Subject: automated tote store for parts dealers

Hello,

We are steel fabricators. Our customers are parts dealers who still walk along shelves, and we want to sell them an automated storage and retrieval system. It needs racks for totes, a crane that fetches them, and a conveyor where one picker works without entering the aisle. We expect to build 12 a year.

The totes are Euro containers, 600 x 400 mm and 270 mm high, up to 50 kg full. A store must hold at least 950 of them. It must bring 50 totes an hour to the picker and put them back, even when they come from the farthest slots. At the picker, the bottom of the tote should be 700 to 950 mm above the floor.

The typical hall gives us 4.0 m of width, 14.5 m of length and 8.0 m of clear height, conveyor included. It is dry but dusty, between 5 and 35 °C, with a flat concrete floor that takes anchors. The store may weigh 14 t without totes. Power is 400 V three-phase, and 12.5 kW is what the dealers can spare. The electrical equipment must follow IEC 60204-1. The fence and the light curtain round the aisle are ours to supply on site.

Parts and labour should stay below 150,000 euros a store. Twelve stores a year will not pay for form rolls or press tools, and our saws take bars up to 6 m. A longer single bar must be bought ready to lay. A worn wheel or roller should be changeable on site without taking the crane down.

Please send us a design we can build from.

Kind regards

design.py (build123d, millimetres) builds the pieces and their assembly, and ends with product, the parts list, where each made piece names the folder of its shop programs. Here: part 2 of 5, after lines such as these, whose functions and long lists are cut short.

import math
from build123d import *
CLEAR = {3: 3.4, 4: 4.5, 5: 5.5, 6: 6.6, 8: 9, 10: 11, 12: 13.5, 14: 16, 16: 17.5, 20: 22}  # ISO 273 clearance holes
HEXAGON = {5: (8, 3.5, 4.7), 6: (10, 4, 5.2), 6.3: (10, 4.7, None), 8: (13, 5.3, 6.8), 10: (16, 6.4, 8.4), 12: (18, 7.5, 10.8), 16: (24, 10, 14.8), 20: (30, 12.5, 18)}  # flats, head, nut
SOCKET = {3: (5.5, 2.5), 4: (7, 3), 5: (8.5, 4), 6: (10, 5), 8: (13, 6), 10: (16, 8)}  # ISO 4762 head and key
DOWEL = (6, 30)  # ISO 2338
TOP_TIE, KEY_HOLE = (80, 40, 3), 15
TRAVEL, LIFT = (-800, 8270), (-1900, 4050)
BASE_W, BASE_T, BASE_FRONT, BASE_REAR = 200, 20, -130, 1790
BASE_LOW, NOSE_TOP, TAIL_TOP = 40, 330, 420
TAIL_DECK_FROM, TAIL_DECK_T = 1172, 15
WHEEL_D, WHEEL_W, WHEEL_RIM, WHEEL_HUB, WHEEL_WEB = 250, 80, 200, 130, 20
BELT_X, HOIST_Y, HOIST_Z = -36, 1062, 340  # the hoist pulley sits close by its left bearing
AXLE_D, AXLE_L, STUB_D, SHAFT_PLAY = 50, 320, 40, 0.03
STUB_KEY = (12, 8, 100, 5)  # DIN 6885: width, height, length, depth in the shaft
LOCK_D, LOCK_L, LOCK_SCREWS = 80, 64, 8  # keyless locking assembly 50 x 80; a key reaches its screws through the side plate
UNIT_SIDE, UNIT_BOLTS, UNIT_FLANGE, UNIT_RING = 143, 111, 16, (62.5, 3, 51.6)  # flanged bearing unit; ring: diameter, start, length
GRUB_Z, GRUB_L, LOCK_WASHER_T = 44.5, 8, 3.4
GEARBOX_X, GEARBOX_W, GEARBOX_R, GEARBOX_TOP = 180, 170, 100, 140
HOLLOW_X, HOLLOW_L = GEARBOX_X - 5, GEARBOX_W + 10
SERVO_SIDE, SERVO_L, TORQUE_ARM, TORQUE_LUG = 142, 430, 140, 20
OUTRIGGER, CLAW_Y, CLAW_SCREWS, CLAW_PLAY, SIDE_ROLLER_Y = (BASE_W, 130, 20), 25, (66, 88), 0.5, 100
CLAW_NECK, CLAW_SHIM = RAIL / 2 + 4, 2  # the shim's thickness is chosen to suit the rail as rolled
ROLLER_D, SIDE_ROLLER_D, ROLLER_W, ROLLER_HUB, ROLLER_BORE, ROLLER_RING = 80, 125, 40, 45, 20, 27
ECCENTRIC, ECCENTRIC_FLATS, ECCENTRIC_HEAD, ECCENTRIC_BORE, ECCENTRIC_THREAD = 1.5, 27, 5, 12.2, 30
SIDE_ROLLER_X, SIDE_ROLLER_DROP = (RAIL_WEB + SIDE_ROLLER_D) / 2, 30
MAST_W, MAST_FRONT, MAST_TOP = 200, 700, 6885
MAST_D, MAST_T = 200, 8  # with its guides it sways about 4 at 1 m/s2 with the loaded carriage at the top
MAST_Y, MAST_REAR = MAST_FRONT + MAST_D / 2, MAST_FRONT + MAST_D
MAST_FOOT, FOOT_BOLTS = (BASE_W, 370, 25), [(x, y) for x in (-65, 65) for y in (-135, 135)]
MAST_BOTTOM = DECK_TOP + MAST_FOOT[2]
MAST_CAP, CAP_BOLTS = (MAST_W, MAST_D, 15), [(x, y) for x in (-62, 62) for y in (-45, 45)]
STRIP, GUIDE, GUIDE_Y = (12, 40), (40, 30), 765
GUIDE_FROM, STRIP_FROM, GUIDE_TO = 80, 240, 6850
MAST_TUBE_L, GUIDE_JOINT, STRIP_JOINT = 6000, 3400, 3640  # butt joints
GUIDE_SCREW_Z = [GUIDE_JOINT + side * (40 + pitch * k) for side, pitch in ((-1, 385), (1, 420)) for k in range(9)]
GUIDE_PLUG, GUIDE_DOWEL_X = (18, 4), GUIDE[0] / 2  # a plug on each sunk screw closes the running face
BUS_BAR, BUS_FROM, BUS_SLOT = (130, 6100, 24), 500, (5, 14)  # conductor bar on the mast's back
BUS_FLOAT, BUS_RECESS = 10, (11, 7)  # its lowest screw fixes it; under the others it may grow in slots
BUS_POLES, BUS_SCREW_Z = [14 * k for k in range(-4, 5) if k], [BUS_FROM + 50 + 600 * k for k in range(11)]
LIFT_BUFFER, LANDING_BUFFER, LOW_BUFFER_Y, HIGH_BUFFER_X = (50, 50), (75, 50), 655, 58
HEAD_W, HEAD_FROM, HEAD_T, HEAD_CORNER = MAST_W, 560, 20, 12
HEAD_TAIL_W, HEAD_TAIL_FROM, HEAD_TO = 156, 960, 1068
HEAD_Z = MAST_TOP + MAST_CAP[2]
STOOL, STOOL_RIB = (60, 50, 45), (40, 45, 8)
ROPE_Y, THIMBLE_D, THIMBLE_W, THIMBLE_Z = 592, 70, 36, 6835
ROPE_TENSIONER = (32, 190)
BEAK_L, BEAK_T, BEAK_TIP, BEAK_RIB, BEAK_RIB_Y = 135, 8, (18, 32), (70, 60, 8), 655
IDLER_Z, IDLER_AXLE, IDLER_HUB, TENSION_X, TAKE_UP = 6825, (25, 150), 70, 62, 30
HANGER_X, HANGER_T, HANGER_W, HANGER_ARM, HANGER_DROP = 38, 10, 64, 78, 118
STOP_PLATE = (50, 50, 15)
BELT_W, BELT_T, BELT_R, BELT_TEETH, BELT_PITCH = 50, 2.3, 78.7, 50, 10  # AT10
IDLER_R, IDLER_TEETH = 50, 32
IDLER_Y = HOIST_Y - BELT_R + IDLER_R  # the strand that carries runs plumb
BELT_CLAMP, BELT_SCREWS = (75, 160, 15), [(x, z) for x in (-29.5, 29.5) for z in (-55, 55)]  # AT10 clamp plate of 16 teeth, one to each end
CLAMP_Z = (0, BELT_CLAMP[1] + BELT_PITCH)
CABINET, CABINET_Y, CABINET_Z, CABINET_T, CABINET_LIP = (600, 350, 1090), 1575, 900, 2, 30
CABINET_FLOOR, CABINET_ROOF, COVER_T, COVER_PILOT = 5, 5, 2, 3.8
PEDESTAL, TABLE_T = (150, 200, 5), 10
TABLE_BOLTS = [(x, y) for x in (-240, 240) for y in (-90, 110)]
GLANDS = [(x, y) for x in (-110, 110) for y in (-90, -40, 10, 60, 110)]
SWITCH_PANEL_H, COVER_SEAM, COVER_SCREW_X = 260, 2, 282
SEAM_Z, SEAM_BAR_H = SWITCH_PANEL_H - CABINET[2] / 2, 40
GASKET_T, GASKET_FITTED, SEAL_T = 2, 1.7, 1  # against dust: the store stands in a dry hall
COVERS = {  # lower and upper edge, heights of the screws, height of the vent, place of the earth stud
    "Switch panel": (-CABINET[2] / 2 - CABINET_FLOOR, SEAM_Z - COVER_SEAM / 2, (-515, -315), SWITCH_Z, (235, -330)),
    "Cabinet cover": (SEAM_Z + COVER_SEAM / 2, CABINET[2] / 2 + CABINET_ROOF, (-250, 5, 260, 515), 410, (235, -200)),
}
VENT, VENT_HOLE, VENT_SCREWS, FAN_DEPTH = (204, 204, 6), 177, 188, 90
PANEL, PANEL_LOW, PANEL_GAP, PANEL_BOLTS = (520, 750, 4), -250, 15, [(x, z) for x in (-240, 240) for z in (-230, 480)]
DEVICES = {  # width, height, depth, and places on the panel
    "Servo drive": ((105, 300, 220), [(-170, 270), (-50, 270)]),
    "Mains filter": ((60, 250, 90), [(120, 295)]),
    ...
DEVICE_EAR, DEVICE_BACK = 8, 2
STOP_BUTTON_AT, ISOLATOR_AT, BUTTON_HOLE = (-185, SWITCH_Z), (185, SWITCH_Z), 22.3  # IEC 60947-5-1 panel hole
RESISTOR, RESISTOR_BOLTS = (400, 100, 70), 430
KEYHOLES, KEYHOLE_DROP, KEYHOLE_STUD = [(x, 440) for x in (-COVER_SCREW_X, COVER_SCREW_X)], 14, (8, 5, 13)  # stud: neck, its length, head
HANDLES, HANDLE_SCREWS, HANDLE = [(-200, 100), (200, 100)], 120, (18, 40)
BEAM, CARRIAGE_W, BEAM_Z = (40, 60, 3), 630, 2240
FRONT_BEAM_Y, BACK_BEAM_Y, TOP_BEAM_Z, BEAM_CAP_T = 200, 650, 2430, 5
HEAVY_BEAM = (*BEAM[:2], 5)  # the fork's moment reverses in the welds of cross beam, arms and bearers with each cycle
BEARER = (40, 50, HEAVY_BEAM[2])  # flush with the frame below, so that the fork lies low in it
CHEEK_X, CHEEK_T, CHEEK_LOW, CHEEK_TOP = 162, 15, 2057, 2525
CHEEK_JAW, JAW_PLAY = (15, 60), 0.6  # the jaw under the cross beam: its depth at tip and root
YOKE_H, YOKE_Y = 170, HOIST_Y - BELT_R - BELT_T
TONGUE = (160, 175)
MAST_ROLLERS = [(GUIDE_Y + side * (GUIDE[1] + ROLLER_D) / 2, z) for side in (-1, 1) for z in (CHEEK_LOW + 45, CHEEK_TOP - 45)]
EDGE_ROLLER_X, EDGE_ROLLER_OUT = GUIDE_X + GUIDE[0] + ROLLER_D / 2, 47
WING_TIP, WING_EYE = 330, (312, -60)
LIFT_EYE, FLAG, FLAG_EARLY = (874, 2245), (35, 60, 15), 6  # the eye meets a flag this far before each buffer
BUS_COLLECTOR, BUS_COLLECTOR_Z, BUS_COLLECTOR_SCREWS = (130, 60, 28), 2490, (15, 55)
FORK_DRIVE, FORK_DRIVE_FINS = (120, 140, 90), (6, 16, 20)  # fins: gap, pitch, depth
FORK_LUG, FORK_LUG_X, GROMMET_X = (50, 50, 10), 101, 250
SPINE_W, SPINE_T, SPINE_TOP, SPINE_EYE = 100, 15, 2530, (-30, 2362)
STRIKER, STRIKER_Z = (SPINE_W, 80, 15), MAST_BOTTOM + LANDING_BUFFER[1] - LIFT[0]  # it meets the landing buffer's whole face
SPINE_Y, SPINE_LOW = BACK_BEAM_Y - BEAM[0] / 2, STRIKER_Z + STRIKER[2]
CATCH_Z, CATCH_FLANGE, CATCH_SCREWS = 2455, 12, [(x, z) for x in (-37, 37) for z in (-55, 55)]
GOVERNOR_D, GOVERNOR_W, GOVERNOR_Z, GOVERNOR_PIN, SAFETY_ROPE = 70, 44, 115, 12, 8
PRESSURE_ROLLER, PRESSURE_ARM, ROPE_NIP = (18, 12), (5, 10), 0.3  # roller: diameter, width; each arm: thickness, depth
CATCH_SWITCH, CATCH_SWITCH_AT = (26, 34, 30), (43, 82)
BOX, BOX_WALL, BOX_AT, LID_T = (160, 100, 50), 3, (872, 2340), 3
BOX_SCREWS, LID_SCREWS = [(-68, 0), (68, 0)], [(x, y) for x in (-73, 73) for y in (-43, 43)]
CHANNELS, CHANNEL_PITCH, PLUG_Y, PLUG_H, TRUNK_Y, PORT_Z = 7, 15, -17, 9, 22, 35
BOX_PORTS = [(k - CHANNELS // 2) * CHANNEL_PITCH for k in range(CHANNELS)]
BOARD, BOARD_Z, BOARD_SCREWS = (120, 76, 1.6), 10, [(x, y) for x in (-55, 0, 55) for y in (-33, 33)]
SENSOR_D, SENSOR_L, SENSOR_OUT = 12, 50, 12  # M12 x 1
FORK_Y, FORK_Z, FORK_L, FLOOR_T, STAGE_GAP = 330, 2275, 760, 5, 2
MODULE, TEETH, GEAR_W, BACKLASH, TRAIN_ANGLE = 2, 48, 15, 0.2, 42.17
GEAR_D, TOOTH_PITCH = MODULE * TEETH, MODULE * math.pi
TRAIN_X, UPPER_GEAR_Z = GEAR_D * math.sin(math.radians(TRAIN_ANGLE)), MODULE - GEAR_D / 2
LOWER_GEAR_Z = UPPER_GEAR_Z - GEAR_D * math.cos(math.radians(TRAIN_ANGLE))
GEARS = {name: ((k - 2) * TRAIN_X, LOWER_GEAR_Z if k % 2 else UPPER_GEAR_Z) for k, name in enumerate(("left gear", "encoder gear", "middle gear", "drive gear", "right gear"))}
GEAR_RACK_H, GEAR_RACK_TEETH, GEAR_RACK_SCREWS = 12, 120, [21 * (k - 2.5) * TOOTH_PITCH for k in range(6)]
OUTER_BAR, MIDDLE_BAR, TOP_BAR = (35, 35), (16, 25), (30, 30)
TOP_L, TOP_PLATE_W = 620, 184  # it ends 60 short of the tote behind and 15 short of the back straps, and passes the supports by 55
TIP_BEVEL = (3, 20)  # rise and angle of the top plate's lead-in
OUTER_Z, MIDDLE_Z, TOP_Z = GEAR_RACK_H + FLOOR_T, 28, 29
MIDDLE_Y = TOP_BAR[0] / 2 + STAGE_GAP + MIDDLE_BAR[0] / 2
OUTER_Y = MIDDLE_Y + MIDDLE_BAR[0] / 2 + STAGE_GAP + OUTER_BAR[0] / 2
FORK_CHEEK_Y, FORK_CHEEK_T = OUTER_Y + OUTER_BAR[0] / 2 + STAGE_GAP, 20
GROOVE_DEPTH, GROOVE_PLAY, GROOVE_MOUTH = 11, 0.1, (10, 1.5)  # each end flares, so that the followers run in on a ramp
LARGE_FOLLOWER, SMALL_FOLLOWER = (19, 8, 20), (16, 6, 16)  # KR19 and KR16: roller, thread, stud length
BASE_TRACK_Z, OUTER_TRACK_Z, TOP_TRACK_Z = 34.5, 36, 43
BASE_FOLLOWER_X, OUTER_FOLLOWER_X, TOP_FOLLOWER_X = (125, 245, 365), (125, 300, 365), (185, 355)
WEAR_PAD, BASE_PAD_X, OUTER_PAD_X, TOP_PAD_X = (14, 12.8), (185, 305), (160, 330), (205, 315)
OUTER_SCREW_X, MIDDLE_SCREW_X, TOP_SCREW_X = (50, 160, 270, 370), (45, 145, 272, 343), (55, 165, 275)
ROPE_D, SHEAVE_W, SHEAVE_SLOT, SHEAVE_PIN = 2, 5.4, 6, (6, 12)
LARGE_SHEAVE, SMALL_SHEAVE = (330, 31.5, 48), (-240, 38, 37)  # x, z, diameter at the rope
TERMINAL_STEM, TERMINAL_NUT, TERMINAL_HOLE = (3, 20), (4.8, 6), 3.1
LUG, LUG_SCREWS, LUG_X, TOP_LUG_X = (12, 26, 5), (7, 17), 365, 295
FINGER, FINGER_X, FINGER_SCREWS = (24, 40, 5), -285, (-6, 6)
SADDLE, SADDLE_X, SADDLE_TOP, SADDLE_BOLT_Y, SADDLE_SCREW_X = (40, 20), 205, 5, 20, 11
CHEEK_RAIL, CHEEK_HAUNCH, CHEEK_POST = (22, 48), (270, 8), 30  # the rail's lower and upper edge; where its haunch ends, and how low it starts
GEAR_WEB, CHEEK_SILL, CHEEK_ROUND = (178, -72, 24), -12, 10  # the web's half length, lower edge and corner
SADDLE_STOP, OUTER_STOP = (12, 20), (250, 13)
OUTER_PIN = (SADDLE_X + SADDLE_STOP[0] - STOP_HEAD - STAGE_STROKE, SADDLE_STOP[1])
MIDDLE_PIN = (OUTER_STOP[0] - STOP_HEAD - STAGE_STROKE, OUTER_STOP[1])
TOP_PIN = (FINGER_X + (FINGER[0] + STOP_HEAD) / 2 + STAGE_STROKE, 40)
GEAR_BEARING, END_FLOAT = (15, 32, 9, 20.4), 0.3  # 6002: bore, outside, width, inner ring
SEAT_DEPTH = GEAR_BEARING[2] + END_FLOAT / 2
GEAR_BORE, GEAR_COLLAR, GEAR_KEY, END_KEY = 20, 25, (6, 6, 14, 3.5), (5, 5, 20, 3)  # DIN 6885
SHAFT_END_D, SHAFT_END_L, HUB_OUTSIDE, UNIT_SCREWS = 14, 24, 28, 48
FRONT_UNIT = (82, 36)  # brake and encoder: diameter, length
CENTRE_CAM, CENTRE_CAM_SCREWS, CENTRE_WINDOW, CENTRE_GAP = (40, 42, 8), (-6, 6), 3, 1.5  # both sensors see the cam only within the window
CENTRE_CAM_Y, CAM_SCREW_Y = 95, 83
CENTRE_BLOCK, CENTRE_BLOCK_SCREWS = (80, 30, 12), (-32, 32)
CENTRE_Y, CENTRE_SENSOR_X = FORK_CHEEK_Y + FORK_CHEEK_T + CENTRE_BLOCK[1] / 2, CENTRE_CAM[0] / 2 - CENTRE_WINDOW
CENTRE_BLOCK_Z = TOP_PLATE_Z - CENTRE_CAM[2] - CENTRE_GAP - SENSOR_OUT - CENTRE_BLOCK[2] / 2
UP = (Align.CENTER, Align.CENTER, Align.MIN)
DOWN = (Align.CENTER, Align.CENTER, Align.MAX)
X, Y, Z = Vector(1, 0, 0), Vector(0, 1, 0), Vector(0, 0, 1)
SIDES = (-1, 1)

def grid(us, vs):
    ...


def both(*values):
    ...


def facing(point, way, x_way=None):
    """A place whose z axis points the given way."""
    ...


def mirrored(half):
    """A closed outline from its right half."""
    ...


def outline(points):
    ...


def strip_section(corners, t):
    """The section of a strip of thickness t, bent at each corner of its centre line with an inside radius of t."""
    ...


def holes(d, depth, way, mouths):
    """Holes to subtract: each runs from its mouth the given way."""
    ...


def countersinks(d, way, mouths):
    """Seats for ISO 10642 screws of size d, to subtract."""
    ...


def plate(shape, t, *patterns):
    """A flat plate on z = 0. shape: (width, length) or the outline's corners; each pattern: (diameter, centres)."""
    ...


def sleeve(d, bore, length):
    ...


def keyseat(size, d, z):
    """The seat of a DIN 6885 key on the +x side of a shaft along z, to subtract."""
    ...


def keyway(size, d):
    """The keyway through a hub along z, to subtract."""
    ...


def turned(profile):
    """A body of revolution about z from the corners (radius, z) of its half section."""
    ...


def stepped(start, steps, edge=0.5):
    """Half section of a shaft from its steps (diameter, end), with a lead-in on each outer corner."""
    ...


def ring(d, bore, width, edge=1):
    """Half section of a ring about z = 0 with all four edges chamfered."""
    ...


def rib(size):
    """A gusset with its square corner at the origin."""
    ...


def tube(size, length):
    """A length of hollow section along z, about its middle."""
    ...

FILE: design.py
def make_claw_shim():
    corners = [(CLAW_NECK, -BASE_T / 2), (BASE_W / 2, -BASE_T / 2), (BASE_W / 2, BASE_T / 2), (CLAW_NECK, BASE_T / 2)]
    return plate(corners, CLAW_SHIM, (CLEAR[8], grid(CLAW_SCREWS, [0])))


def make_crane_wheel():
    with BuildPart() as part:
        add(turned(ring(WHEEL_D, LOCK_D, WHEEL_W, 2)))
        for side in SIDES:
            with BuildSketch(Plane.XY.offset(side * WHEEL_WEB / 2)):
                Circle(WHEEL_RIM / 2)
                Circle(WHEEL_HUB / 2, mode=Mode.SUBTRACT)
            extrude(amount=side * WHEEL_W, mode=Mode.SUBTRACT)
    return part.part


def make_locking_assembly():
    """Slit cone rings that its screws wedge between shaft and hub."""
    with BuildPart() as part:
        add(turned(ring(LOCK_D, AXLE_D - SHAFT_PLAY, LOCK_L)))
        Box(LOCK_D, 2, LOCK_L, align=(Align.MIN, Align.CENTER, Align.CENTER), mode=Mode.SUBTRACT)
        with BuildSketch(Plane.XY.offset(LOCK_L / 2)), PolarLocations((LOCK_D + AXLE_D) / 4, LOCK_SCREWS, 180 / LOCK_SCREWS):
            Circle(6)
            RegularPolygon(SOCKET[8][1] / 2, 6, major_radius=False, mode=Mode.SUBTRACT)
        extrude(amount=8)
    return part.part


def wheel_axle_profile():
    return stepped(-AXLE_L / 2, [(AXLE_D - SHAFT_PLAY, AXLE_L / 2)], 1)


def make_wheel_axle():
    return turned(wheel_axle_profile())


def drive_shaft_profile():
    return stepped(-AXLE_L / 2, [(AXLE_D - SHAFT_PLAY, HOLLOW_X), (STUB_D - SHAFT_PLAY, HOLLOW_X + HOLLOW_L - 2)], 1)


def make_drive_shaft():
    with BuildPart() as part:
        add(turned(drive_shaft_profile()))
        add(keyseat(STUB_KEY, STUB_D, HOLLOW_X + HOLLOW_L / 2), mode=Mode.SUBTRACT)
        add(holes(16, 32, -Z, [(0, 0, HOLLOW_X + HOLLOW_L - 2)]), mode=Mode.SUBTRACT)
    return part.part


def make_shaft_washer():
    return sleeve(54, CLEAR[16], 6)


def make_torque_post():
    return sleeve(35, 17, GEARBOX_X - BASE_W / 2)


def make_bearing_housing():
    with BuildPart() as part:
        with BuildSketch():
            RectangleRounded(UNIT_SIDE, UNIT_SIDE, (UNIT_SIDE - UNIT_BOLTS) / 2)
        extrude(amount=UNIT_FLANGE)
        Cone(58, 52, 40, align=UP)
        with Locations(facing((0, 0, 28), Y)):
            Cylinder(3.5, 64, align=UP)  # grease nipple
        add(holes(UNIT_RING[0] + 0.1, 40, Z, [(0, 0)]) + holes(CLEAR[16], UNIT_FLANGE, Z, grid(both(UNIT_BOLTS / 2), both(UNIT_BOLTS / 2))), mode=Mode.SUBTRACT)
    return part.part


def make_bearing_insert():
    with BuildPart() as part:
        add(sleeve(UNIT_RING[0], AXLE_D, UNIT_RING[2]))
        add(holes(8, UNIT_RING[0], -X, [(0, 0, GRUB_Z)]), mode=Mode.SUBTRACT)
    return part.part


def make_gearmotor():
    """Helical-bevel case about z with its torque arm toward +x; the servo, with brake, encoder and two sockets, stands along +y."""
    with BuildPart() as part:
        with BuildSketch():
            with Locations((0, (GEARBOX_TOP - GEARBOX_R) / 2)):
                RectangleRounded(2 * GEARBOX_R, GEARBOX_TOP + GEARBOX_R, 30)
        extrude(amount=GEARBOX_W)
        with BuildSketch():
            with Locations((TORQUE_ARM / 2, 0)):
                SlotCenterToCenter(TORQUE_ARM, 44)
        extrude(amount=TORQUE_LUG)
        motor = Plane(facing((0, GEARBOX_TOP, GEARBOX_W / 2), Y))
        with BuildSketch(motor):
            RectangleRounded(SERVO_SIDE, SERVO_SIDE, 18)
        extrude(amount=SERVO_L - 120)
        with Locations(motor):
            Cylinder(66, SERVO_L - 50, align=UP)  # brake
            Cylinder(45, SERVO_L, align=UP)  # encoder
        add(holes(28, 105, -Z, [(0, GEARBOX_TOP + SERVO_L - 160, GEARBOX_W / 2)]) + holes(22, 75, -Z, [(0, GEARBOX_TOP + SERVO_L - 25, GEARBOX_W / 2)]))
        add(holes(55.1, GEARBOX_W, Z, [(0, 0)]) + holes(CLEAR[16], TORQUE_LUG, Z, [(TORQUE_ARM, 0)]), mode=Mode.SUBTRACT)
    return part.part


def keyed_sleeve(d, bore, length, key):
    with BuildPart() as part:
        add(sleeve(d, bore, length))
        add(keyway(key, bore), mode=Mode.SUBTRACT)
    return part.part


def make_hollow_shaft():
    return keyed_sleeve(55, STUB_D, HOLLOW_L, STUB_KEY)


def make_buffer(size, thread, stud):
    """Rubber on a steel plate at z = 0, with a stud, or a tapped hole if the stud's length is negative."""
    with BuildPart() as part:
        Cylinder(size[0] / 2, size[1], align=UP)
        fillet(part.edges().sort_by(Axis.Z)[-1], 4)
        Cylinder(thread / 2, abs(stud), align=DOWN if stud > 0 else UP, mode=Mode.ADD if stud > 0 else Mode.SUBTRACT)
    return part.part


def make_sensor():
    """Threaded barrel that looks along +z, with its lock nut on z = 0."""
    with BuildPart() as part:
        with Locations((0, 0, SENSOR_OUT)):
            Cylinder(SENSOR_D / 2, SENSOR_L, align=DOWN)
        with BuildSketch():
            RegularPolygon(8.5, 6, major_radius=False)
        extrude(amount=4)
    return part.part


# ---- Guide rollers
def make_roller(d):
    with BuildPart() as part:
        with Locations((0, 0, ROLLER_HUB / 2)):
            add(turned(ring(d, ROLLER_RING + 0.1, ROLLER_W, 2)))
    return part.part


def make_roller_bearing():
    return sleeve(ROLLER_RING, ROLLER_BORE, ROLLER_HUB)


def eccentric_profile():
    return stepped(0.5 - ROLLER_HUB, [(ROLLER_BORE - SHAFT_PLAY, 0), (ECCENTRIC_FLATS + 6, ECCENTRIC_HEAD)])


def eccentric(bore, depth):
    """A bush whose bore is off centre: turning its hexagon sets the roller, and the bolt clamps it."""
    with BuildPart() as part:
        add(turned(eccentric_profile()))
        with BuildSketch():
            RegularPolygon(ECCENTRIC_FLATS / 2, 6, major_radius=False)
        extrude(amount=ROLLER_HUB, both=True, mode=Mode.INTERSECT)
        add(holes(bore, depth, Z, [(ECCENTRIC, 0, -ROLLER_HUB)]), mode=Mode.SUBTRACT)
    return part.part


def make_eccentric():
    return eccentric(ECCENTRIC_BORE, ROLLER_HUB + ECCENTRIC_HEAD)


def make_tapped_eccentric():
    """For the rollers between cheek and mast: bolted from outside, each comes out with the carriage in place."""
    return eccentric(12, ECCENTRIC_THREAD)


def make_roller_spacer():
    return sleeve(25, 13, SIDE_ROLLER_DROP)


# ---- Mast and head
def mast_length(low, high):
    """A length of the mast about its middle, tapped for the conductor bar."""
    with BuildPart() as part:
        add(tube((MAST_W, MAST_D, MAST_T), high - low))
        add(holes(6, MAST_T, -Y, [(0, MAST_D / 2, z - (low + high) / 2) for z in BUS_SCREW_Z if low < z < high]), mode=Mode.SUBTRACT)
    return part.part


def make_mast_tube():
    return mast_length(MAST_BOTTOM, MAST_BOTTOM + MAST_TUBE_L)


def make_mast_top():
    return mast_length(MAST_BOTTOM + MAST_TUBE_L, MAST_TOP)


def bus_screws():
    return [(0, z - BUS_FROM) for z in BUS_SCREW_Z]


def make_mast_conductor():
    """An insulating strip along y, with a conductor at the floor of each finger-safe slot."""
    _, length, t = BUS_BAR
    with BuildPart() as part:
        Box(*BUS_BAR, align=(Align.CENTER, Align.MIN, Align.MIN))
        with Locations(*[(x, length, t) for x in BUS_POLES]):
            Box(BUS_SLOT[0], length - 25, BUS_SLOT[1], align=(Align.CENTER, Align.MAX, Align.MAX), mode=Mode.SUBTRACT)
        for width, depth in ((CLEAR[6], t), BUS_RECESS):
            with BuildSketch(Plane.XY.offset(t)):
                with Locations(bus_screws()[0]):
                    Circle(width / 2)
                with Locations(*bus_screws()[1:]):
                    SlotCenterToCenter(2 * BUS_FLOAT, width, rotation=90)
            extrude(amount=-depth, mode=Mode.SUBTRACT)
    return part.part


def make_mast_collector():
    """Its back lies on the carriage's yoke; a sprung shoe runs in each slot of the mast's conductor bar."""
    with BuildPart() as part:
        Box(*BUS_COLLECTOR, align=UP)
        with Locations(*grid(BUS_POLES, [0])):
            Box(BUS_SLOT[0] - 1.5, 40, YOKE_Y - CHEEK_T - MAST_REAR - BUS_BAR[2] + BUS_SLOT[1] - 0.05, align=UP)
        add(holes(5, 12, Z, grid(BUS_COLLECTOR_SCREWS, [0])), mode=Mode.SUBTRACT)
    return part.part


def make_mast_foot():
    return plate(MAST_FOOT[:2], MAST_FOOT[2], (CLEAR[20], FOOT_BOLTS), (12, [(0, LOW_BUFFER_Y - MAST_Y)]), (60, [(0, 0)]))


def make_limit_flag():
    return plate(FLAG[:2], FLAG[2])


def make_mast_cap():
    return plate(MAST_CAP[:2], MAST_CAP[2], (12, CAP_BOLTS), (60, [(0, 0)]))


def backing_strip(low, high):
    with BuildPart() as part:
        Box(*STRIP, high - low, align=(Align.MIN, Align.CENTER, Align.MIN))
        add(holes(8, STRIP[0], X, [(0, 0, z - low) for z in GUIDE_SCREW_Z if low < z < high]), mode=Mode.SUBTRACT)
    return part.part


def make_lower_strip():
    return backing_strip(STRIP_FROM, STRIP_JOINT)


def make_upper_strip():
    return backing_strip(STRIP_JOINT, GUIDE_TO)


def mast_guide(low, high):
    """Its holes in the backing strip are drilled in line once the mast is welded; the strip and one dowel line the two lengths up."""
    mouths = [(GUIDE[0], 0, z - low) for z in GUIDE_SCREW_Z if low < z < high]
    with BuildPart() as part:
        Box(*GUIDE, high - low, align=(Align.MIN, Align.CENTER, Align.MIN))
        add(holes(CLEAR[8], GUIDE[0], -X, mouths), mode=Mode.SUBTRACT)
        add(holes(*GUIDE_PLUG, -X, mouths), mode=Mode.SUBTRACT)
        add(countersinks(8, -X, [Vector(mouth) - X * GUIDE_PLUG[1] for mouth in mouths]), mode=Mode.SUBTRACT)
        add(holes(DOWEL[0], DOWEL[1] + 2, Z, [(GUIDE_DOWEL_X, 0, GUIDE_JOINT - low - DOWEL[1] / 2 - 1)]), mode=Mode.SUBTRACT)
    return part.part


def make_lower_guide():
    return mast_guide(GUIDE_FROM, GUIDE_JOINT)


def make_upper_guide():
    return mast_guide(GUIDE_JOINT, GUIDE_TO)


def make_guide_plug():
    r, t, lead = (GUIDE_PLUG[0] + 0.08) / 2, GUIDE_PLUG[1], 0.8
    return turned([(0, 0), (r - lead, 0), (r, lead), (r, t), (0, t)])


def make_head_plate():
    """Its nose carries the safety rope's thimble, and its narrower tail the belt's idler."""
    side, cut = HEAD_W / 2, HEAD_CORNER
    left, right = ([(way * (side - cut), HEAD_FROM), (way * side, HEAD_FROM + cut), (way * side, MAST_REAR + STOOL[1] / 2), (BELT_X + way * HEAD_TAIL_W / 2, HEAD_TAIL_FROM),
                    (BELT_X + way * HEAD_TAIL_W / 2, HEAD_TO - cut), (BELT_X + way * (HEAD_TAIL_W / 2 - cut), HEAD_TO)] for way in SIDES)
    return plate([(x, y - MAST_Y) for x, y in right + left[::-1]], HEAD_T, (CLEAR[12], CAP_BOLTS + [(x, y - MAST_Y) for x, y in tension_bolts()]))


def tension_bolts():
    return [(BELT_X + x, IDLER_Y) for x in both(TENSION_X)]


def make_roller_stool():
    """Stands on the head and carries a top roller's eccentric."""
    return plate(STOOL[:2], STOOL[2], (12, [(0, 0)]))


def make_stool_rib():
    return rib(STOOL_RIB)


def stop_plate_z():
    return CHEEK_TOP + TONGUE[1] + LIFT[1] + LIFT_BUFFER[1]


def make_idler_hanger():
    """Hangs under the head; the idler's axle slides in its slot."""
    low, half = stop_plate_z() + STOP_PLATE[2] - HEAD_Z, HANGER_W / 2
    with BuildPart() as part:
        with BuildSketch():
            add(outline([(-HANGER_ARM, 0), (-HANGER_ARM, low), (-half, low), (HANGER_T - half, -HANGER_DROP), (half - HANGER_T, -HANGER_DROP), (half, low), (half, 0)]))
            with Locations((0, IDLER_Z - HEAD_Z)):
                SlotCenterToCenter(TAKE_UP, IDLER_AXLE[0] + 0.3, rotation=90, mode=Mode.SUBTRACT)
        extrude(amount=HANGER_T)
    return part.part


def make_stop_plate():
    return plate(STOP_PLATE[:2], STOP_PLATE[2], (10, [(0, 0)]))


def make_idler_axle():
    d, length = IDLER_AXLE
    with BuildPart() as part:
        add(turned(idler_axle_profile()))
        add(holes(12, d, Y, [(0, -d / 2, z) for z in both(TENSION_X)]), mode=Mode.SUBTRACT)
    return part.part


def idler_axle_profile():
    return stepped(-IDLER_AXLE[1] / 2, [(IDLER_AXLE[0] - SHAFT_PLAY, IDLER_AXLE[1] / 2)], 1)


def make_pulley(bore, hub, radius=BELT_R, teeth=BELT_TEETH, length=WHEEL_W):
    with BuildPart() as part:
        with BuildSketch():
            Circle(radius)
            with PolarLocations(radius, teeth):
                Rectangle(5, 6, mode=Mode.SUBTRACT)
        extrude(amount=BELT_W / 2 + 3, both=True)
        with Locations(*[(0, 0, z) for z in both(BELT_W / 2 + 4)]):
            Cylinder(radius + 5, 2)
        Cylinder(hub / 2, length)
        Hole(bore / 2)
    return part.part


def make_idler_bearing():
    return sleeve(33.6, IDLER_AXLE[0], 2 * HANGER_X - 0.4)


def belt_lean():
    """The angle by which the return strand leans toward the smaller idler, in radians."""
    return 2 * math.atan2(BELT_R - IDLER_R, IDLER_Z - HOIST_Z)


def make_lift_belt():
    # The belt's back round both pulleys, about the lower one; its 1340 teeth are left off
    top, rear = Vector(IDLER_Y - HOIST_Y, IDLER_Z - HOIST_Z), Vector(math.cos(belt_lean()), math.sin(belt_lean()))
    with BuildPart() as part:
        with BuildSketch():
            for t, mode in ((BELT_T, Mode.ADD), (0, Mode.SUBTRACT)):
                large, small = BELT_R + t, IDLER_R + t
                with BuildLine():
                    under = ThreePointArc(-X * large, -Y * large, rear * large)
                    over = ThreePointArc(top + rear * small, top + Y * small, top - X * small)
                    Line(under @ 1, over @ 0)
                    Line(over @ 1, under @ 0)
                make_face(mode=mode)
        extrude(amount=BELT_W / 2, both=True)
    return part.part


def make_belt_clamp():
    with BuildPart() as part:
        add(plate(BELT_CLAMP[:2], BELT_CLAMP[2], (CLEAR[8], BELT_SCREWS)))
        Box(BELT_W + 1, BELT_CLAMP[1], BELT_T, align=UP, mode=Mode.SUBTRACT)
    return part.part


def make_head_beak():
    """A V-shaped cheek with the thimble's bolt near its tip."""
    (y, z), (half, under) = (ROPE_Y + THIMBLE_D / 2 - HEAD_FROM, THIMBLE_Z - HEAD_Z), BEAK_TIP
    return plate([(0, 0), (0, -BEAK_T), (y - half, z - under), (y + half, z - under), (BEAK_L, -BEAK_T), (BEAK_L, 0)], BEAK_T, (CLEAR[12], [(y, z)]))


def make_head_rib():
    return rib(BEAK_RIB)


def make_thimble():
    r, half = THIMBLE_D / 2, THIMBLE_W / 2
    return turned([(6.25, -half), (r + 5, -half), (r + 5, -6), (r - 4, -2), (r - 4, 2), (r + 5, 6), (r + 5, half), (6.25, half)])


def make_rope_tensioner():
    """A stud, a spring barrel with its setting nut, and the socket that grips the safety rope."""
    d, height = ROPE_TENSIONER
    with BuildPart() as part:
        add(turned(stepped(-17, [(10, 0), (d, 110), (12, 130), (20, height)])))
        with BuildSketch(Plane.XY.offset(110)):
            RegularPolygon(HEXAGON[12][0] / 2, 6, major_radius=False)
        extrude(amount=HEXAGON[12][2])
    return part.part


# ---- Cabinet
def make_pedestal():
    return tube(PEDESTAL, CABINET_Z - TABLE_T - TAIL_TOP - TAIL_DECK_T)


def make_cabinet_table():
    return plate(CABINET[:2], TABLE_T, (10, TABLE_BOLTS), (36, GLANDS))


def cabinet_line():
    x, y = (CABINET[0] - CABINET_T) / 2, (CABINET[1] - CABINET_T) / 2
    return mirrored([(CABINET[0] / 2 - CABINET_LIP, y), (x, y), (x, -y)])[::-1]


def make_cabinet_shell():
    """Back, sides and two lips, folded from one sheet; x runs up the cabinet and z toward its cover."""
    with BuildPart() as part:
        extrude(Plane.YZ * strip_section(cabinet_line(), CABINET_T), amount=CABINET[2] / 2, both=True)
        add(holes(CLEAR[8], CABINET_T, Z, [(z, x, -CABINET[1] / 2) for x, z in PANEL_BOLTS]), mode=Mode.SUBTRACT)
        add(holes(COVER_PILOT, CABINET_T, -Z, [(z, x, CABINET[1] / 2) for name in COVERS for x, z in cover_screws(name)]), mode=Mode.SUBTRACT)
        add(holes(CLEAR[5], CABINET_T, -Z, [(z, x, CABINET[1] / 2) for x, z in KEYHOLES]), mode=Mode.SUBTRACT)
    return part.part


def make_cabinet_floor():
    return plate(CABINET[:2], CABINET_FLOOR, (CLEAR[10], TABLE_BOLTS), (20, GLANDS))


def make_cabinet_roof():
    return plate(CABINET[:2], CABINET_ROOF, (5, grid(both(RESISTOR_BOLTS / 2), [0])), (20, [(0, 100)]))


def make_seam_bar():
    return plate((CABINET[0] - 2 * CABINET_LIP, SEAM_BAR_H), CABINET_FLOOR)


def make_cover_gasket():
    with BuildPart() as part:
        add(plate((CABINET[0] - 4 * CABINET_T, CABINET[2] + CABINET_FLOOR + CABINET_ROOF), GASKET_T, (KEYHOLE_STUD[0] + 1, KEYHOLES), *[(CLEAR[5], cover_screws(name)) for name in COVERS]))
        for low, high in ((-CABINET[2] / 2, SEAM_Z - SEAM_BAR_H / 2), (SEAM_Z + SEAM_BAR_H / 2, CABINET[2] / 2)):
            with Locations((0, (low + high) / 2)):
                Box(CABINET[0] - 2 * CABINET_LIP, high - low, GASKET_T, align=UP, mode=Mode.SUBTRACT)
    return part.part


def cover_screws(name):
    return grid(both(COVER_SCREW_X), COVERS[name][2])


def vent_screws(z=0):
    return [(x, z + v) for x, v in grid(both(VENT_SCREWS / 2), both(VENT_SCREWS / 2))]


def cover_sheet(name, *patterns):
    low, high, _, vent, earth = COVERS[name]
    shape = mirrored([(CABINET[0] / 2, low), (CABINET[0] / 2, high)])
    with BuildPart() as part:
        add(plate(shape, COVER_T, (CLEAR[5], cover_screws(name)), (COVER_PILOT, vent_screws(vent)), (CLEAR[6], [earth]), *patterns))
        with Locations((0, vent)):
            Box(VENT_HOLE, VENT_HOLE, COVER_T, align=UP, mode=Mode.SUBTRACT)
    return part.part


def handle_screws():
    return grid([0], both(HANDLE_SCREWS / 2))


def make_cabinet_cover():
    """With its screws out it still hangs by two keyholes, and is lifted off by its handles."""
    neck, _, head = KEYHOLE_STUD
    eyes = [(x, z - KEYHOLE_DROP) for x, z in KEYHOLES]
    with BuildPart() as part:
        add(cover_sheet("Cabinet cover", (head + 2, eyes), (CLEAR[5], [(x + u, z + v) for x, z in HANDLES for u, v in handle_screws()])))
        with BuildSketch(), Locations(*[(x, z - KEYHOLE_DROP / 2) for x, z in KEYHOLES]):
            SlotCenterToCenter(KEYHOLE_DROP, neck + 0.4, rotation=90)
        extrude(amount=COVER_T, mode=Mode.SUBTRACT)
    return part.part


def make_keyhole_stud():
    neck, length, head = KEYHOLE_STUD
    return turned(stepped(-9, [(5, 0), (neck, length), (head, length + 3)], 0.3))


def make_cover_handle():
    width, height = HANDLE
    with BuildPart() as part:
        with BuildSketch(Plane.YZ):
            RectangleRounded(HANDLE_SCREWS + width, 2 * height, width)
            RectangleRounded(HANDLE_SCREWS - width, 2 * height - width, width / 2, mode=Mode.SUBTRACT)
        extrude(amount=width / 2, both=True)
        split(bisect_by=Plane.XY)
        add(holes(5, 10, Z, handle_screws()), mode=Mode.SUBTRACT)
    return part.part


def make_switch_panel():
    return cover_sheet("Switch panel", (BUTTON_HOLE, [STOP_BUTTON_AT, ISOLATOR_AT]))


def make_vent(fan=0):
    """Flange on z = 0, louvres outside, and behind them the filter's frame and, if it has one, the fan."""
    side = VENT_HOLE - 1
    with BuildPart() as part:
        add(plate(VENT[:2], VENT[2], (CLEAR[5], vent_screws())))
        Box(side, side, 44)
        with GridLocations(0, 13, 1, 12):
            Box(side - 16, 7, 44, mode=Mode.SUBTRACT)
        if fan:
            add(Pos(0, 0, -fan) * sleeve(130, 118, fan - 22))
            add(holes(50, fan - 22, Z, [(0, 0, -fan)]))
    return part.part


def device_screws():
    return [(x, z + side * (size[1] / 2 + DEVICE_EAR)) for size, places in DEVICES.values() for x, z in places for side in SIDES]


def make_mounting_panel():
    return plate(mirrored([(PANEL[0] / 2, PANEL_LOW), (PANEL[0] / 2, PANEL_LOW + PANEL[1])]), PANEL[2], (CLEAR[8], PANEL_BOLTS), (4, device_screws()))


def make_device(name):
    """A panel device: a back with two ears, a body, and a terminal step above and below."""
    width, height, depth = DEVICES[name][0]
    with BuildPart() as part:
        add(plate((width, height + 4 * DEVICE_EAR), DEVICE_BACK, (CLEAR[4], grid([0], both(height / 2 + DEVICE_EAR)))))
        Box(width, height, depth - 20, align=UP)
        Box(width, height - 36, depth, align=UP)
    return part.part


def make_braking_resistor():
    with BuildPart() as part:
        add(plate((RESISTOR_BOLTS + 20, RESISTOR[1]), 2, (CLEAR[5], grid(both(RESISTOR_BOLTS / 2), [0]))))
        Box(*RESISTOR, align=UP)
        with Locations((0, 0, RESISTOR[2])), GridLocations(0, 14, 1, 6):
            Box(RESISTOR[0], 8, 40, mode=Mode.SUBTRACT)
    return part.part


def make_stop_button():
    return turned([(0, -47), (10, -47), (10, -13), (11, -13), (11, 0), (15, 0), (15, 11), (10, 11), (10, 20), (20, 24), (20, 34), (14, 39), (0, 39)])


def make_isolator():
    with BuildPart() as part:
        Box(66, 66, 8, align=UP)
        Cylinder(26, 20, align=UP)
        Box(12, 56, 36, align=UP)
        Cylinder(11, 13, align=DOWN)
    return part.part


def make_contact_block(size):
    """The part of a panel switch that screws on from behind."""
    with BuildPart() as part:
        Box(*size, align=UP)
        Cylinder(11, 46, align=UP, mode=Mode.SUBTRACT)
    return part.part


def make_gland():
    with BuildPart() as part:
        with BuildSketch():
            RegularPolygon(12, 6, major_radius=False)
        extrude(amount=18)
        Cone(11.5, 10, 26, align=UP)
        Cylinder(10, 8, align=DOWN)
        Hole(6.25)
    return part.part


# ---- Carriage
def make_cross_beam():
    return tube(HEAVY_BEAM, CARRIAGE_W)


def make_top_beam():
    return tube(BEAM, 2 * CHEEK_X)


def make_carriage_arm():
    return tube(HEAVY_BEAM, BACK_BEAM_Y - FRONT_BEAM_Y - BEAM[0])


def make_fork_bearer():
    fork = (FRONT_BEAM_Y + BACK_BEAM_Y) / 2 - FORK_Y
    with BuildPart() as part:
        add(tube(BEARER, BACK_BEAM_Y - FRONT_BEAM_Y - BEAM[0]))
        for d, way in ((CLEAR[8], Y), (KEY_HOLE, -Y)):  # the screws clamp the upper wall alone
            add(holes(d, BEAM[1], way, [(0, 0, fork + z) for z in both(SADDLE_BOLT_Y)]), mode=Mode.SUBTRACT)
    return part.part


def make_front_beam():
    with BuildPart() as part:
        add(tube(BEAM, CARRIAGE_W))
        add(holes(16, BEAM[2], -X, [(BEAM[0] / 2, 0, GROMMET_X)]), mode=Mode.SUBTRACT)  # the way out for both slot sensors' leads
    return part.part


def make_grommet(hole, wall):
    r = hole / 2
    return turned([(r - 2, -wall - 2), (r + 1.5, -wall - 2), (r + 1.5, -wall), (r, -wall), (r, 0), (r + 2, 0), (r + 2, 2), (r - 2, 2)])


def make_beam_cap():
    return plate(BEAM[:2], BEAM_CAP_T, (SENSOR_D, [(0, 0)]))

def make_carriage_cheek():
    """Its mouth takes the cross beam; on both faces a fillet weld of 4 runs unbroken over the beam's top, back and underside."""
    back, shelf, under = BACK_BEAM_Y + BEAM[0] / 2, BEAM_Z + BEAM[1] / 2, BEAM_Z - BEAM[1] / 2 - JAW_PLAY
    jaw = [(back, under), (SPINE_Y, under), (SPINE_Y, under - CHEEK_JAW[0]), (back, under - CHEEK_JAW[1])]
    shape = [(back, CHEEK_LOW), (2 * GUIDE_Y - back, CHEEK_LOW), (YOKE_Y, CHEEK_TOP - YOKE_H), (YOKE_Y, CHEEK_TOP), (SPINE_Y, CHEEK_TOP), (SPINE_Y, shelf), (back, shelf), *jaw]
    rollers = [(y - GUIDE_Y, z + ECCENTRIC - BEAM_Z) for y, z in MAST_ROLLERS]
    box = [(BOX_AT[0] + u - GUIDE_Y, BOX_AT[1] + v - BEAM_Z) for u, v in BOX_SCREWS]
    eye = [(LIFT_EYE[0] - GUIDE_Y, LIFT_EYE[1] - BEAM_Z)]
    return plate([(y - GUIDE_Y, z - BEAM_Z) for y, z in shape], CHEEK_T, (ECCENTRIC_BORE, rollers), (SENSOR_D, eye), (5, box))


def make_yoke():
    """Its tongue takes the clamp of the belt's upper end, and meets the upper buffers."""
    tongue = [(BELT_X + x, z) for x, z in mirrored([(TONGUE[0] / 2, YOKE_H / 2), (TONGUE[0] / 2, YOKE_H / 2 + TONGUE[1])])]
    shape = [(CHEEK_X, -YOKE_H / 2), (CHEEK_X, YOKE_H / 2), *tongue, (-CHEEK_X, YOKE_H / 2), (-CHEEK_X, -YOKE_H / 2)]
    collector = grid(BUS_COLLECTOR_SCREWS, [BUS_COLLECTOR_Z - CHEEK_TOP + YOKE_H / 2])
    return plate(shape, CHEEK_T, (8, [(BELT_X + x, z + rise) for x, z in BELT_SCREWS for rise in CLAMP_Z]), (CLEAR[5], collector))


def ear_corners():
    """What the roller ear and the wing share: x counts from the roller, y from the cheek's edge."""
    face, top = CHEEK_X + CHEEK_T - EDGE_ROLLER_X, EDGE_ROLLER_OUT + 25
    return [(face, -110), (face, 0), (-25, 0), (-25, top), (25, top), (25, 20)]


def make_roller_ear():
    return plate(ear_corners() + [(25, -20), (0, -110)], CHEEK_T, (12, [(0, EDGE_ROLLER_OUT + ECCENTRIC)]))


def make_carriage_wing():
    tip, eye = WING_TIP - EDGE_ROLLER_X, (WING_EYE[0] - EDGE_ROLLER_X, WING_EYE[1])
    shape = ear_corners() + [(70, eye[1] + 20), (tip, eye[1] + 20), (tip, eye[1] - 20), (70, eye[1] - 20)]
    return plate(shape, CHEEK_T, (12, [(0, EDGE_ROLLER_OUT + ECCENTRIC), eye]))


def make_carriage_spine():
    shape = mirrored([(SPINE_W / 2, SPINE_LOW - CATCH_Z), (SPINE_W / 2, SPINE_TOP - CATCH_Z)])
    return plate(shape, SPINE_T, (8, CATCH_SCREWS), (SENSOR_D, [(SPINE_EYE[0], SPINE_EYE[1] - CATCH_Z)]))


def make_striker_plate():
    return plate(STRIKER[:2], STRIKER[2])


def make_fork_lug():
    """Two of them square the fork on the carriage."""
    return plate(FORK_LUG[:2], FORK_LUG[2])


def make_fork_drive():
    """A sealed drive on a plate with two ears; its cooling fins stand upright."""
    gap, pitch, depth = FORK_DRIVE_FINS
    with BuildPart() as part:
        add(plate((BOX[0], FORK_DRIVE[1]), BOX_WALL, (CLEAR[5], BOX_SCREWS)))
        Box(*FORK_DRIVE, align=UP)
        with Locations((0, 0, FORK_DRIVE[2])), GridLocations(pitch, 0, 7, 1):
            Box(gap, FORK_DRIVE[1], depth, align=DOWN, mode=Mode.SUBTRACT)
    return part.part


def rope_offset():
    return SPINE_Y - SPINE_T - ROPE_Y


def governor_place():
    return facing((0, GOVERNOR_Z, rope_offset() - GOVERNOR_D / 2), X)


def make_safety_catch():
    """Jaw housing on a flange, with its trip switch; the safety rope runs through it along y. A fork above holds the governor wheel and its encoder."""
    half, top, axle = GOVERNOR_W / 2 + 8, GOVERNOR_Z - GOVERNOR_D / 2 - 2, governor_place().position
    cheek = outline([(top, 0), (top, 2 * rope_offset()), (axle.Y + 14, axle.Z + 8), (axle.Y + 14, axle.Z - 14), (axle.Y - 14, axle.Z - 14)])
    with BuildPart() as part:
        add(plate(mirrored([(45, -75), (60, -50), (60, 20), (48, 75)]), CATCH_FLANGE, (CLEAR[8], CATCH_SCREWS)))
        with Locations((0, top, 0)):
            Box(54, 70 + top, 2 * rope_offset(), align=(Align.CENTER, Align.MAX, Align.MIN))
            Box(2 * half, 12, 2 * rope_offset(), align=(Align.CENTER, Align.MAX, Align.MIN))
        for side in SIDES:
            extrude(Plane.YZ.offset(side * half) * cheek, amount=7.8, dir=X * -side)
        with Locations((*CATCH_SWITCH_AT, CATCH_FLANGE)):
            Box(*CATCH_SWITCH, align=UP)
        add(holes(GOVERNOR_PIN, 2 * half, X, [axle - X * half]) + holes(26, 20, X, [axle + X * half]))
        add(holes(SAFETY_ROPE + 2, 300, Y, [(0, -100, rope_offset())]), mode=Mode.SUBTRACT)
        # A roller on two sprung arms presses the rope into the governor's groove; its bearing and spring lie inside the unit
        (d, width), (arm, depth) = PRESSURE_ROLLER, PRESSURE_ARM
        roller = Vector(0, GOVERNOR_Z, rope_offset() + (SAFETY_ROPE + d) / 2 - ROPE_NIP)
        with Locations(*[(x, top, roller.Z) for x in both((width + arm) / 2)]):
            Box(arm, GOVERNOR_Z + depth / 2 - top, depth, align=(Align.CENTER, Align.MIN, Align.CENTER))
        add(holes(d, width, X, [roller - X * width / 2]))
    return part.part


def make_governor():
    """The rope is pressed into its groove and turns it; the flyweights inside trip the jaws."""
    r, rope = GOVERNOR_D / 2, SAFETY_ROPE / 2
    half = [(GOVERNOR_PIN / 2 + 0.05, GOVERNOR_W / 2), (r - 4, GOVERNOR_W / 2), (r, GOVERNOR_W / 2 - 4), (r, rope + 0.5), (r - rope, rope - 1.5)]
    return turned([(u, -z) for u, z in half] + half[::-1])


def make_sensor_box():
    with BuildPart() as part:
        Box(*BOX, align=UP)
        with Locations((0, 0, BOX_WALL)):
            Box(BOX[0] - 2 * BOX_WALL, BOX[1] - 2 * BOX_WALL, BOX[2], align=UP, mode=Mode.SUBTRACT)
        with Locations(*LID_SCREWS):
            Box(10, 10, BOX[2], align=UP)
        with Locations(*BOARD_SCREWS):
            Cylinder(3.5, BOARD_Z, align=UP)
        add(holes(4, 12, -Z, [(x, y, BOX[2]) for x, y in LID_SCREWS]) + holes(3, 8, -Z, [(x, y, BOARD_Z) for x, y in BOARD_SCREWS]), mode=Mode.SUBTRACT)
        add(holes(CLEAR[5], BOX_WALL, Z, BOX_SCREWS), mode=Mode.SUBTRACT)
        add(holes(6, BOX_WALL, Y, [(x, -BOX[1] / 2, PORT_Z) for x in BOX_PORTS]) + holes(10, BOX_WALL, -Y, [(0, BOX[1] / 2, PORT_Z)]), mode=Mode.SUBTRACT)
    return part.part


def make_sensor_box_lid():
    return plate(BOX[:2], LID_T, (CLEAR[4], LID_SCREWS))


def make_sensor_board():
    return plate(BOARD[:2], BOARD[2], (3.2, BOARD_SCREWS))


# ---- Fork
def twice(points):
    """Points, and the same turned half round."""
    return points + [(-x, -y) for x, y in points]


def unit_screws():
    return grid(both(UNIT_SCREWS / 2), both(UNIT_SCREWS / 2))


def make_fork_cheek():
    """A slim rail on four posts over the gears' web, with a round lobe behind the brake and the encoder. Its inner face, with the bearing seats, is on top."""
    low, (under, top), (web, web_low, corner), lobe = SADDLE_TOP - SADDLE[1], CHEEK_RAIL, GEAR_WEB, FRONT_UNIT[0]
    foot = SADDLE_X + SADDLE[0] / 2
    shape = mirrored([(web - corner, web_low), (web, web_low + corner), (web, low), (foot, low), (foot, CHEEK_HAUNCH[1]), (CHEEK_HAUNCH[0], under), (FORK_L / 2, under), (FORK_L / 2, top)])
    jambs = sorted(both(FORK_LUG_X - CHEEK_POST / 2, FORK_LUG_X + CHEEK_POST / 2, web - FORK_CHEEK_T))
    saddles = [(side * SADDLE_X + x, SADDLE_TOP - SADDLE[1] / 2) for side in SIDES for x in both(SADDLE_SCREW_X)]
    units = [(side * TRAIN_X + u, LOWER_GEAR_Z + v) for side in SIDES for u, v in unit_screws()]
    pads, dowels = grid(both(*BASE_PAD_X), [BASE_TRACK_Z]), grid(both(SADDLE_X), [SADDLE_TOP - SADDLE[1] / 2])
    patterns = ((24, GEARS.values()), (CLEAR[8], saddles), (5, units + grid(CENTRE_BLOCK_SCREWS, [CENTRE_BLOCK_Z])),
                (LARGE_FOLLOWER[1], grid(both(*BASE_FOLLOWER_X), [BASE_TRACK_Z])), (CLEAR[4], pads), (DOWEL[0], dowels))
    with BuildPart() as part:
        with BuildSketch():
            add(outline(shape))
            with Locations(*grid(both(TRAIN_X), [(LOWER_GEAR_Z + web_low) / 2])):
                SlotCenterToCenter(web_low - LOWER_GEAR_Z, lobe, rotation=90)
            for left, right in zip(jambs[::2], jambs[1::2]):
                with Locations((left, CHEEK_SILL)):
                    RectangleRounded(right - left, under - CHEEK_SILL, CHEEK_ROUND, align=Align.MIN, mode=Mode.SUBTRACT)
            for d, centres in patterns:
                with Locations(*centres):
                    Circle(d / 2, mode=Mode.SUBTRACT)
        extrude(amount=FORK_CHEEK_T)
        add(countersinks(4, Z, pads), mode=Mode.SUBTRACT)
        add(holes(GEAR_BEARING[1], SEAT_DEPTH, -Z, [(x, z, FORK_CHEEK_T) for x, z in GEARS.values()]), mode=Mode.SUBTRACT)
    return part.part


def make_fork_saddle():
    width, height = SADDLE
    lug = [(0, y - OUTER_Y, 0) for y in LUG_SCREWS]
    with BuildPart() as part:
        Box(width, 2 * FORK_CHEEK_Y, height, align=UP)
        with Locations((0, 0, height)):
            Box(width, GEAR_W + 5, SADDLE_TOP + 2, align=DOWN, mode=Mode.SUBTRACT)  # the rack passes here
        add(holes(8, height, Z, grid([0], both(SADDLE_BOLT_Y))) + holes(5, height, Z, [SADDLE_STOP]) + holes(CLEAR[4], height, Z, lug), mode=Mode.SUBTRACT)
        add(countersinks(4, Z, lug), mode=Mode.SUBTRACT)
        for side in SIDES:
            add(holes(8, 13, Y * -side, [(x, side * FORK_CHEEK_Y, height / 2) for x in both(SADDLE_SCREW_X)]), mode=Mode.SUBTRACT)
            add(holes(DOWEL[0], DOWEL[1] - FORK_CHEEK_T + 1, Y * -side, [(0, side * FORK_CHEEK_Y, height / 2)]), mode=Mode.SUBTRACT)
    return part.part


def track_wall(length, follower):
    """One wall of a track, from end to end: along the bar, and from the track's middle."""
    half, (ramp, rise) = (follower[0] + GROOVE_PLAY) / 2, GROOVE_MOUTH
    return mirrored([(length / 2, half + rise), (length / 2 - ramp, half)])


def track(side, length, width, z, follower):
    """The groove in a bar's side in which cam followers run, to subtract."""
    with BuildPart(mode=Mode.PRIVATE) as groove:
        extrude(Pos(0, side * width / 2, z) * (Plane.XZ * outline(twice(track_wall(length, follower)))), amount=GROOVE_DEPTH, both=True)
    return groove.part


def sheave_slot(sheave, x, y, width=SHEAVE_SLOT):
    with BuildPart(mode=Mode.PRIVATE) as slot:
        with BuildSketch(), Locations((x, y)):
            SlotOverall(sheave[2] + 10, width)
        extrude(amount=OUTER_BAR[1])
    return slot.part


def make_outer_bar():
    width, height = OUTER_BAR
    x, z, _ = LARGE_SHEAVE
    with BuildPart() as part:
        Box(FORK_L, width, height, align=UP)
        add([track(1, FORK_L, width, BASE_TRACK_Z - OUTER_Z, LARGE_FOLLOWER), track(-1, FORK_L, width, OUTER_TRACK_Z - OUTER_Z, SMALL_FOLLOWER)], mode=Mode.SUBTRACT)
        add(sheave_slot(LARGE_SHEAVE, x, 0), mode=Mode.SUBTRACT)
        add(holes(SHEAVE_PIN[0], width, Y, [(x, -width / 2, z - OUTER_Z)]) + holes(5, 9, Z, grid(both(*OUTER_SCREW_X), [0])), mode=Mode.SUBTRACT)
    return part.part


def make_middle_bar():
    width, height = MIDDLE_BAR
    across = grid(both(*OUTER_FOLLOWER_X), [OUTER_TRACK_Z]) + grid(both(*TOP_FOLLOWER_X), [TOP_TRACK_Z]) + [SMALL_SHEAVE[:2]]
    with BuildPart() as part:
        Box(FORK_L, width, height, align=UP)
        add(sheave_slot(SMALL_SHEAVE, SMALL_SHEAVE[0], 0), mode=Mode.SUBTRACT)
        add(holes(6, width, Y, [(x, -width / 2, z - MIDDLE_Z) for x, z in across]), mode=Mode.SUBTRACT)
        for side, z, pads in ((1, OUTER_TRACK_Z, OUTER_PAD_X), (-1, TOP_TRACK_Z, TOP_PAD_X)):
            mouths = [(x, -side * width / 2, z - MIDDLE_Z) for x in both(*pads)]
            add(holes(CLEAR[4], width, Y * side, mouths), mode=Mode.SUBTRACT)
            add(countersinks(4, Y * side, mouths), mode=Mode.SUBTRACT)
        add(holes(5, 9, Z, grid(both(*MIDDLE_SCREW_X), [0])) + holes(4, 9, -Z, [(FINGER_X + x, 0, height) for x in FINGER_SCREWS]), mode=Mode.SUBTRACT)
    return part.part


def make_top_bar():
    width, height = TOP_BAR
    with BuildPart() as part:
        Box(TOP_L, width, height, align=UP)
        add([track(side, TOP_L, width, TOP_TRACK_Z - TOP_Z, SMALL_FOLLOWER) for side in SIDES], mode=Mode.SUBTRACT)
        add(holes(5, 9, -Z, [(x, 0, height) for x in both(*TOP_SCREW_X)]), mode=Mode.SUBTRACT)
    return part.part


def stage_plate(size, large, small, stops, slots=()):
    """A stage's floor: M5 and M4 screws sunk into its face at z = 0, tapped holes for the stops, slots for the sheaves."""
    with BuildPart() as part:
        add(plate(size, FLOOR_T, (5, stops)))
        for d, centres in ((5, large), (4, small)):
            if centres:
                add(holes(CLEAR[d], FLOOR_T, Z, centres), mode=Mode.SUBTRACT)
                add(countersinks(d, Z, centres), mode=Mode.SUBTRACT)
        for slot in slots:
            add(slot, mode=Mode.SUBTRACT)
    return part.part


def make_outer_floor():
    slots = [sheave_slot(LARGE_SHEAVE, x, y, 7) for x, y in twice([(LARGE_SHEAVE[0], OUTER_Y)])]
    rack = [(x, 0, FLOOR_T) for x in GEAR_RACK_SCREWS]
    with BuildPart() as part:
        add(stage_plate((FORK_L, 2 * OUTER_Y + OUTER_BAR[0]), grid(both(*OUTER_SCREW_X), both(OUTER_Y)), twice([(LUG_X, MIDDLE_Y - y) for y in LUG_SCREWS]), twice([OUTER_STOP, OUTER_PIN]), slots))
        add(holes(CLEAR[4], FLOOR_T, -Z, rack), mode=Mode.SUBTRACT)
        add(countersinks(4, -Z, rack), mode=Mode.SUBTRACT)
    return part.part


def make_middle_floor():
    slots = [sheave_slot(SMALL_SHEAVE, x, y) for x, y in twice([(SMALL_SHEAVE[0], MIDDLE_Y)])]
    return stage_plate((FORK_L, 2 * MIDDLE_Y + MIDDLE_BAR[0]), grid(both(*MIDDLE_SCREW_X), both(MIDDLE_Y)), [], twice([MIDDLE_PIN]), slots)


def make_top_plate():
    """Lies face down as drawn. Both tips are bevelled, to slide under a tote whose floor sags."""
    small = twice([(TOP_LUG_X, -MIDDLE_Y - y) for y in LUG_SCREWS]) + grid(CENTRE_CAM_SCREWS, [-CAM_SCREW_Y])
    rise, run = TIP_BEVEL[0], TIP_BEVEL[0] / math.tan(math.radians(TIP_BEVEL[1]))
    with BuildPart() as part:
        add(stage_plate((TOP_L, TOP_PLATE_W), grid(both(*TOP_SCREW_X), [0]), small, twice([(TOP_PIN[0], -TOP_PIN[1])])))
        for side in SIDES:
            wedge = outline([(side * TOP_L / 2, 0), (side * TOP_L / 2, rise), (side * (TOP_L / 2 - run), 0)])
            extrude(Plane.XZ * wedge, amount=TOP_PLATE_W / 2, both=True, mode=Mode.SUBTRACT)
    return part.part


def make_centre_cam():
    return plate(CENTRE_CAM[:2], CENTRE_CAM[2], (4, grid(CENTRE_CAM_SCREWS, [CAM_SCREW_Y - CENTRE_CAM_Y])))


def make_centre_block():
    """Holds two sensors under the top stage's cam."""
    _, width, height = CENTRE_BLOCK
    with BuildPart() as part:
        Box(*CENTRE_BLOCK)
        add(holes(SENSOR_D, height, Z, [(x, 0, -height / 2) for x in both(CENTRE_SENSOR_X)]), mode=Mode.SUBTRACT)
        add(holes(CLEAR[5], width, Y, [(x, -width / 2, 0) for x in CENTRE_BLOCK_SCREWS]), mode=Mode.SUBTRACT)
    return part.part


def make_rope_lug():
    """The rope's terminal passes the cross hole at y = 0."""
    width, length, t = LUG
    with BuildPart() as part:
        add(plate(mirrored([(width / 2, -4), (width / 2, length - 4)]), t, (4, grid([0], LUG_SCREWS))))
        add(holes(TERMINAL_HOLE, width, X, [(-width / 2, 0, t / 2)]), mode=Mode.SUBTRACT)
    return part.part


def make_rope_terminal():
    """Its nut bears on z = 0 and is turned by its slot to tension the rope."""
    with BuildPart() as part:
        Cylinder(TERMINAL_NUT[0] / 2, TERMINAL_NUT[1], align=UP)
        Cylinder(TERMINAL_STEM[0] / 2, TERMINAL_STEM[1], align=DOWN)
        with Locations((0, 0, TERMINAL_NUT[1])):
            Box(TERMINAL_NUT[0], 0.8, 2.4, mode=Mode.SUBTRACT)
        add(holes(ROPE_D, TERMINAL_STEM[1] - 5, Z, [(0, 0, -TERMINAL_STEM[1])]), mode=Mode.SUBTRACT)
    return part.part


def make_rope_finger():
    width, length, t = FINGER
    with BuildPart() as part:
        add(plate(mirrored([(width / 2, -MIDDLE_BAR[0] / 2), (width / 2, length - MIDDLE_BAR[0] / 2)]), t, (CLEAR[4], grid(FINGER_SCREWS, [0]))))
        add(countersinks(4, -Z, [(x, 0, t) for x in FINGER_SCREWS]) + holes(TERMINAL_HOLE, width, X, [(-width / 2, OUTER_Y - MIDDLE_Y, t / 2)]), mode=Mode.SUBTRACT)
    return part.part


def sheave_profile(sheave):
    bore, rim, floor = SHEAVE_PIN[0] / 2 + 0.05, sheave[2] / 2 + 1.5, (sheave[2] - ROPE_D) / 2 - 0.1
    half = [(bore, SHEAVE_W / 2), (rim, SHEAVE_W / 2), (rim, 1.25), (floor, 1.25)]
    return [(r, -z) for r, z in half] + half[::-1]


def make_large_sheave():
    return turned(sheave_profile(LARGE_SHEAVE))


def make_small_sheave():
    return turned(sheave_profile(SMALL_SHEAVE))


def make_sheave_pin():
    return turned(stepped(0, [(SHEAVE_PIN[0] + 0.03, SHEAVE_PIN[1])], 0.3))


def wear_pad_profile():
    return stepped(0, [WEAR_PAD], 1.5)


def make_wear_pad():
    """Screwed on from behind; a shim under it takes up wear."""
    with BuildPart() as part:
        add(turned(wear_pad_profile()))
        Hole(2)
    return part.part


def make_follower(size):
    d, thread, stud = size
    return turned(stepped(-stud, [(thread, 0), (d - 4, 0.6), (d, 11.6), (d - 4, 12.2)], 0.3))


def make_fork_gear():
    """Involute teeth of 20 degrees, one of them on +x."""
    pitch, pressure = GEAR_D / 2, math.radians(20)
    radii = (pitch - 1.25 * MODULE, pitch, pitch + MODULE)

    def flank(tooth, side):
        points = []
        for r in radii:
            roll = math.acos(pitch * math.cos(pressure) / r)
            half = (TOOTH_PITCH / 2 - BACKLASH) / GEAR_D + math.tan(pressure) - pressure - math.tan(roll) + roll
            angle = 2 * math.pi * tooth / TEETH + side * half
            points.append((r * math.cos(angle), r * math.sin(angle)))
        return points

    edges = []
    for tooth in range(TEETH):
        up, down = flank(tooth, -1), flank(tooth, 1)
        edges += [Edge.make_three_point_arc(*up), Edge.make_line(up[2], down[2]), Edge.make_three_point_arc(*down[::-1]), Edge.make_line(down[0], flank(tooth + 1, -1)[0])]
    with BuildPart() as part:
        extrude(Face(Wire(edges)), amount=GEAR_W / 2, both=True)
        Hole(GEAR_BORE / 2)
        add(keyway(GEAR_KEY, GEAR_BORE), mode=Mode.SUBTRACT)
    return part.part
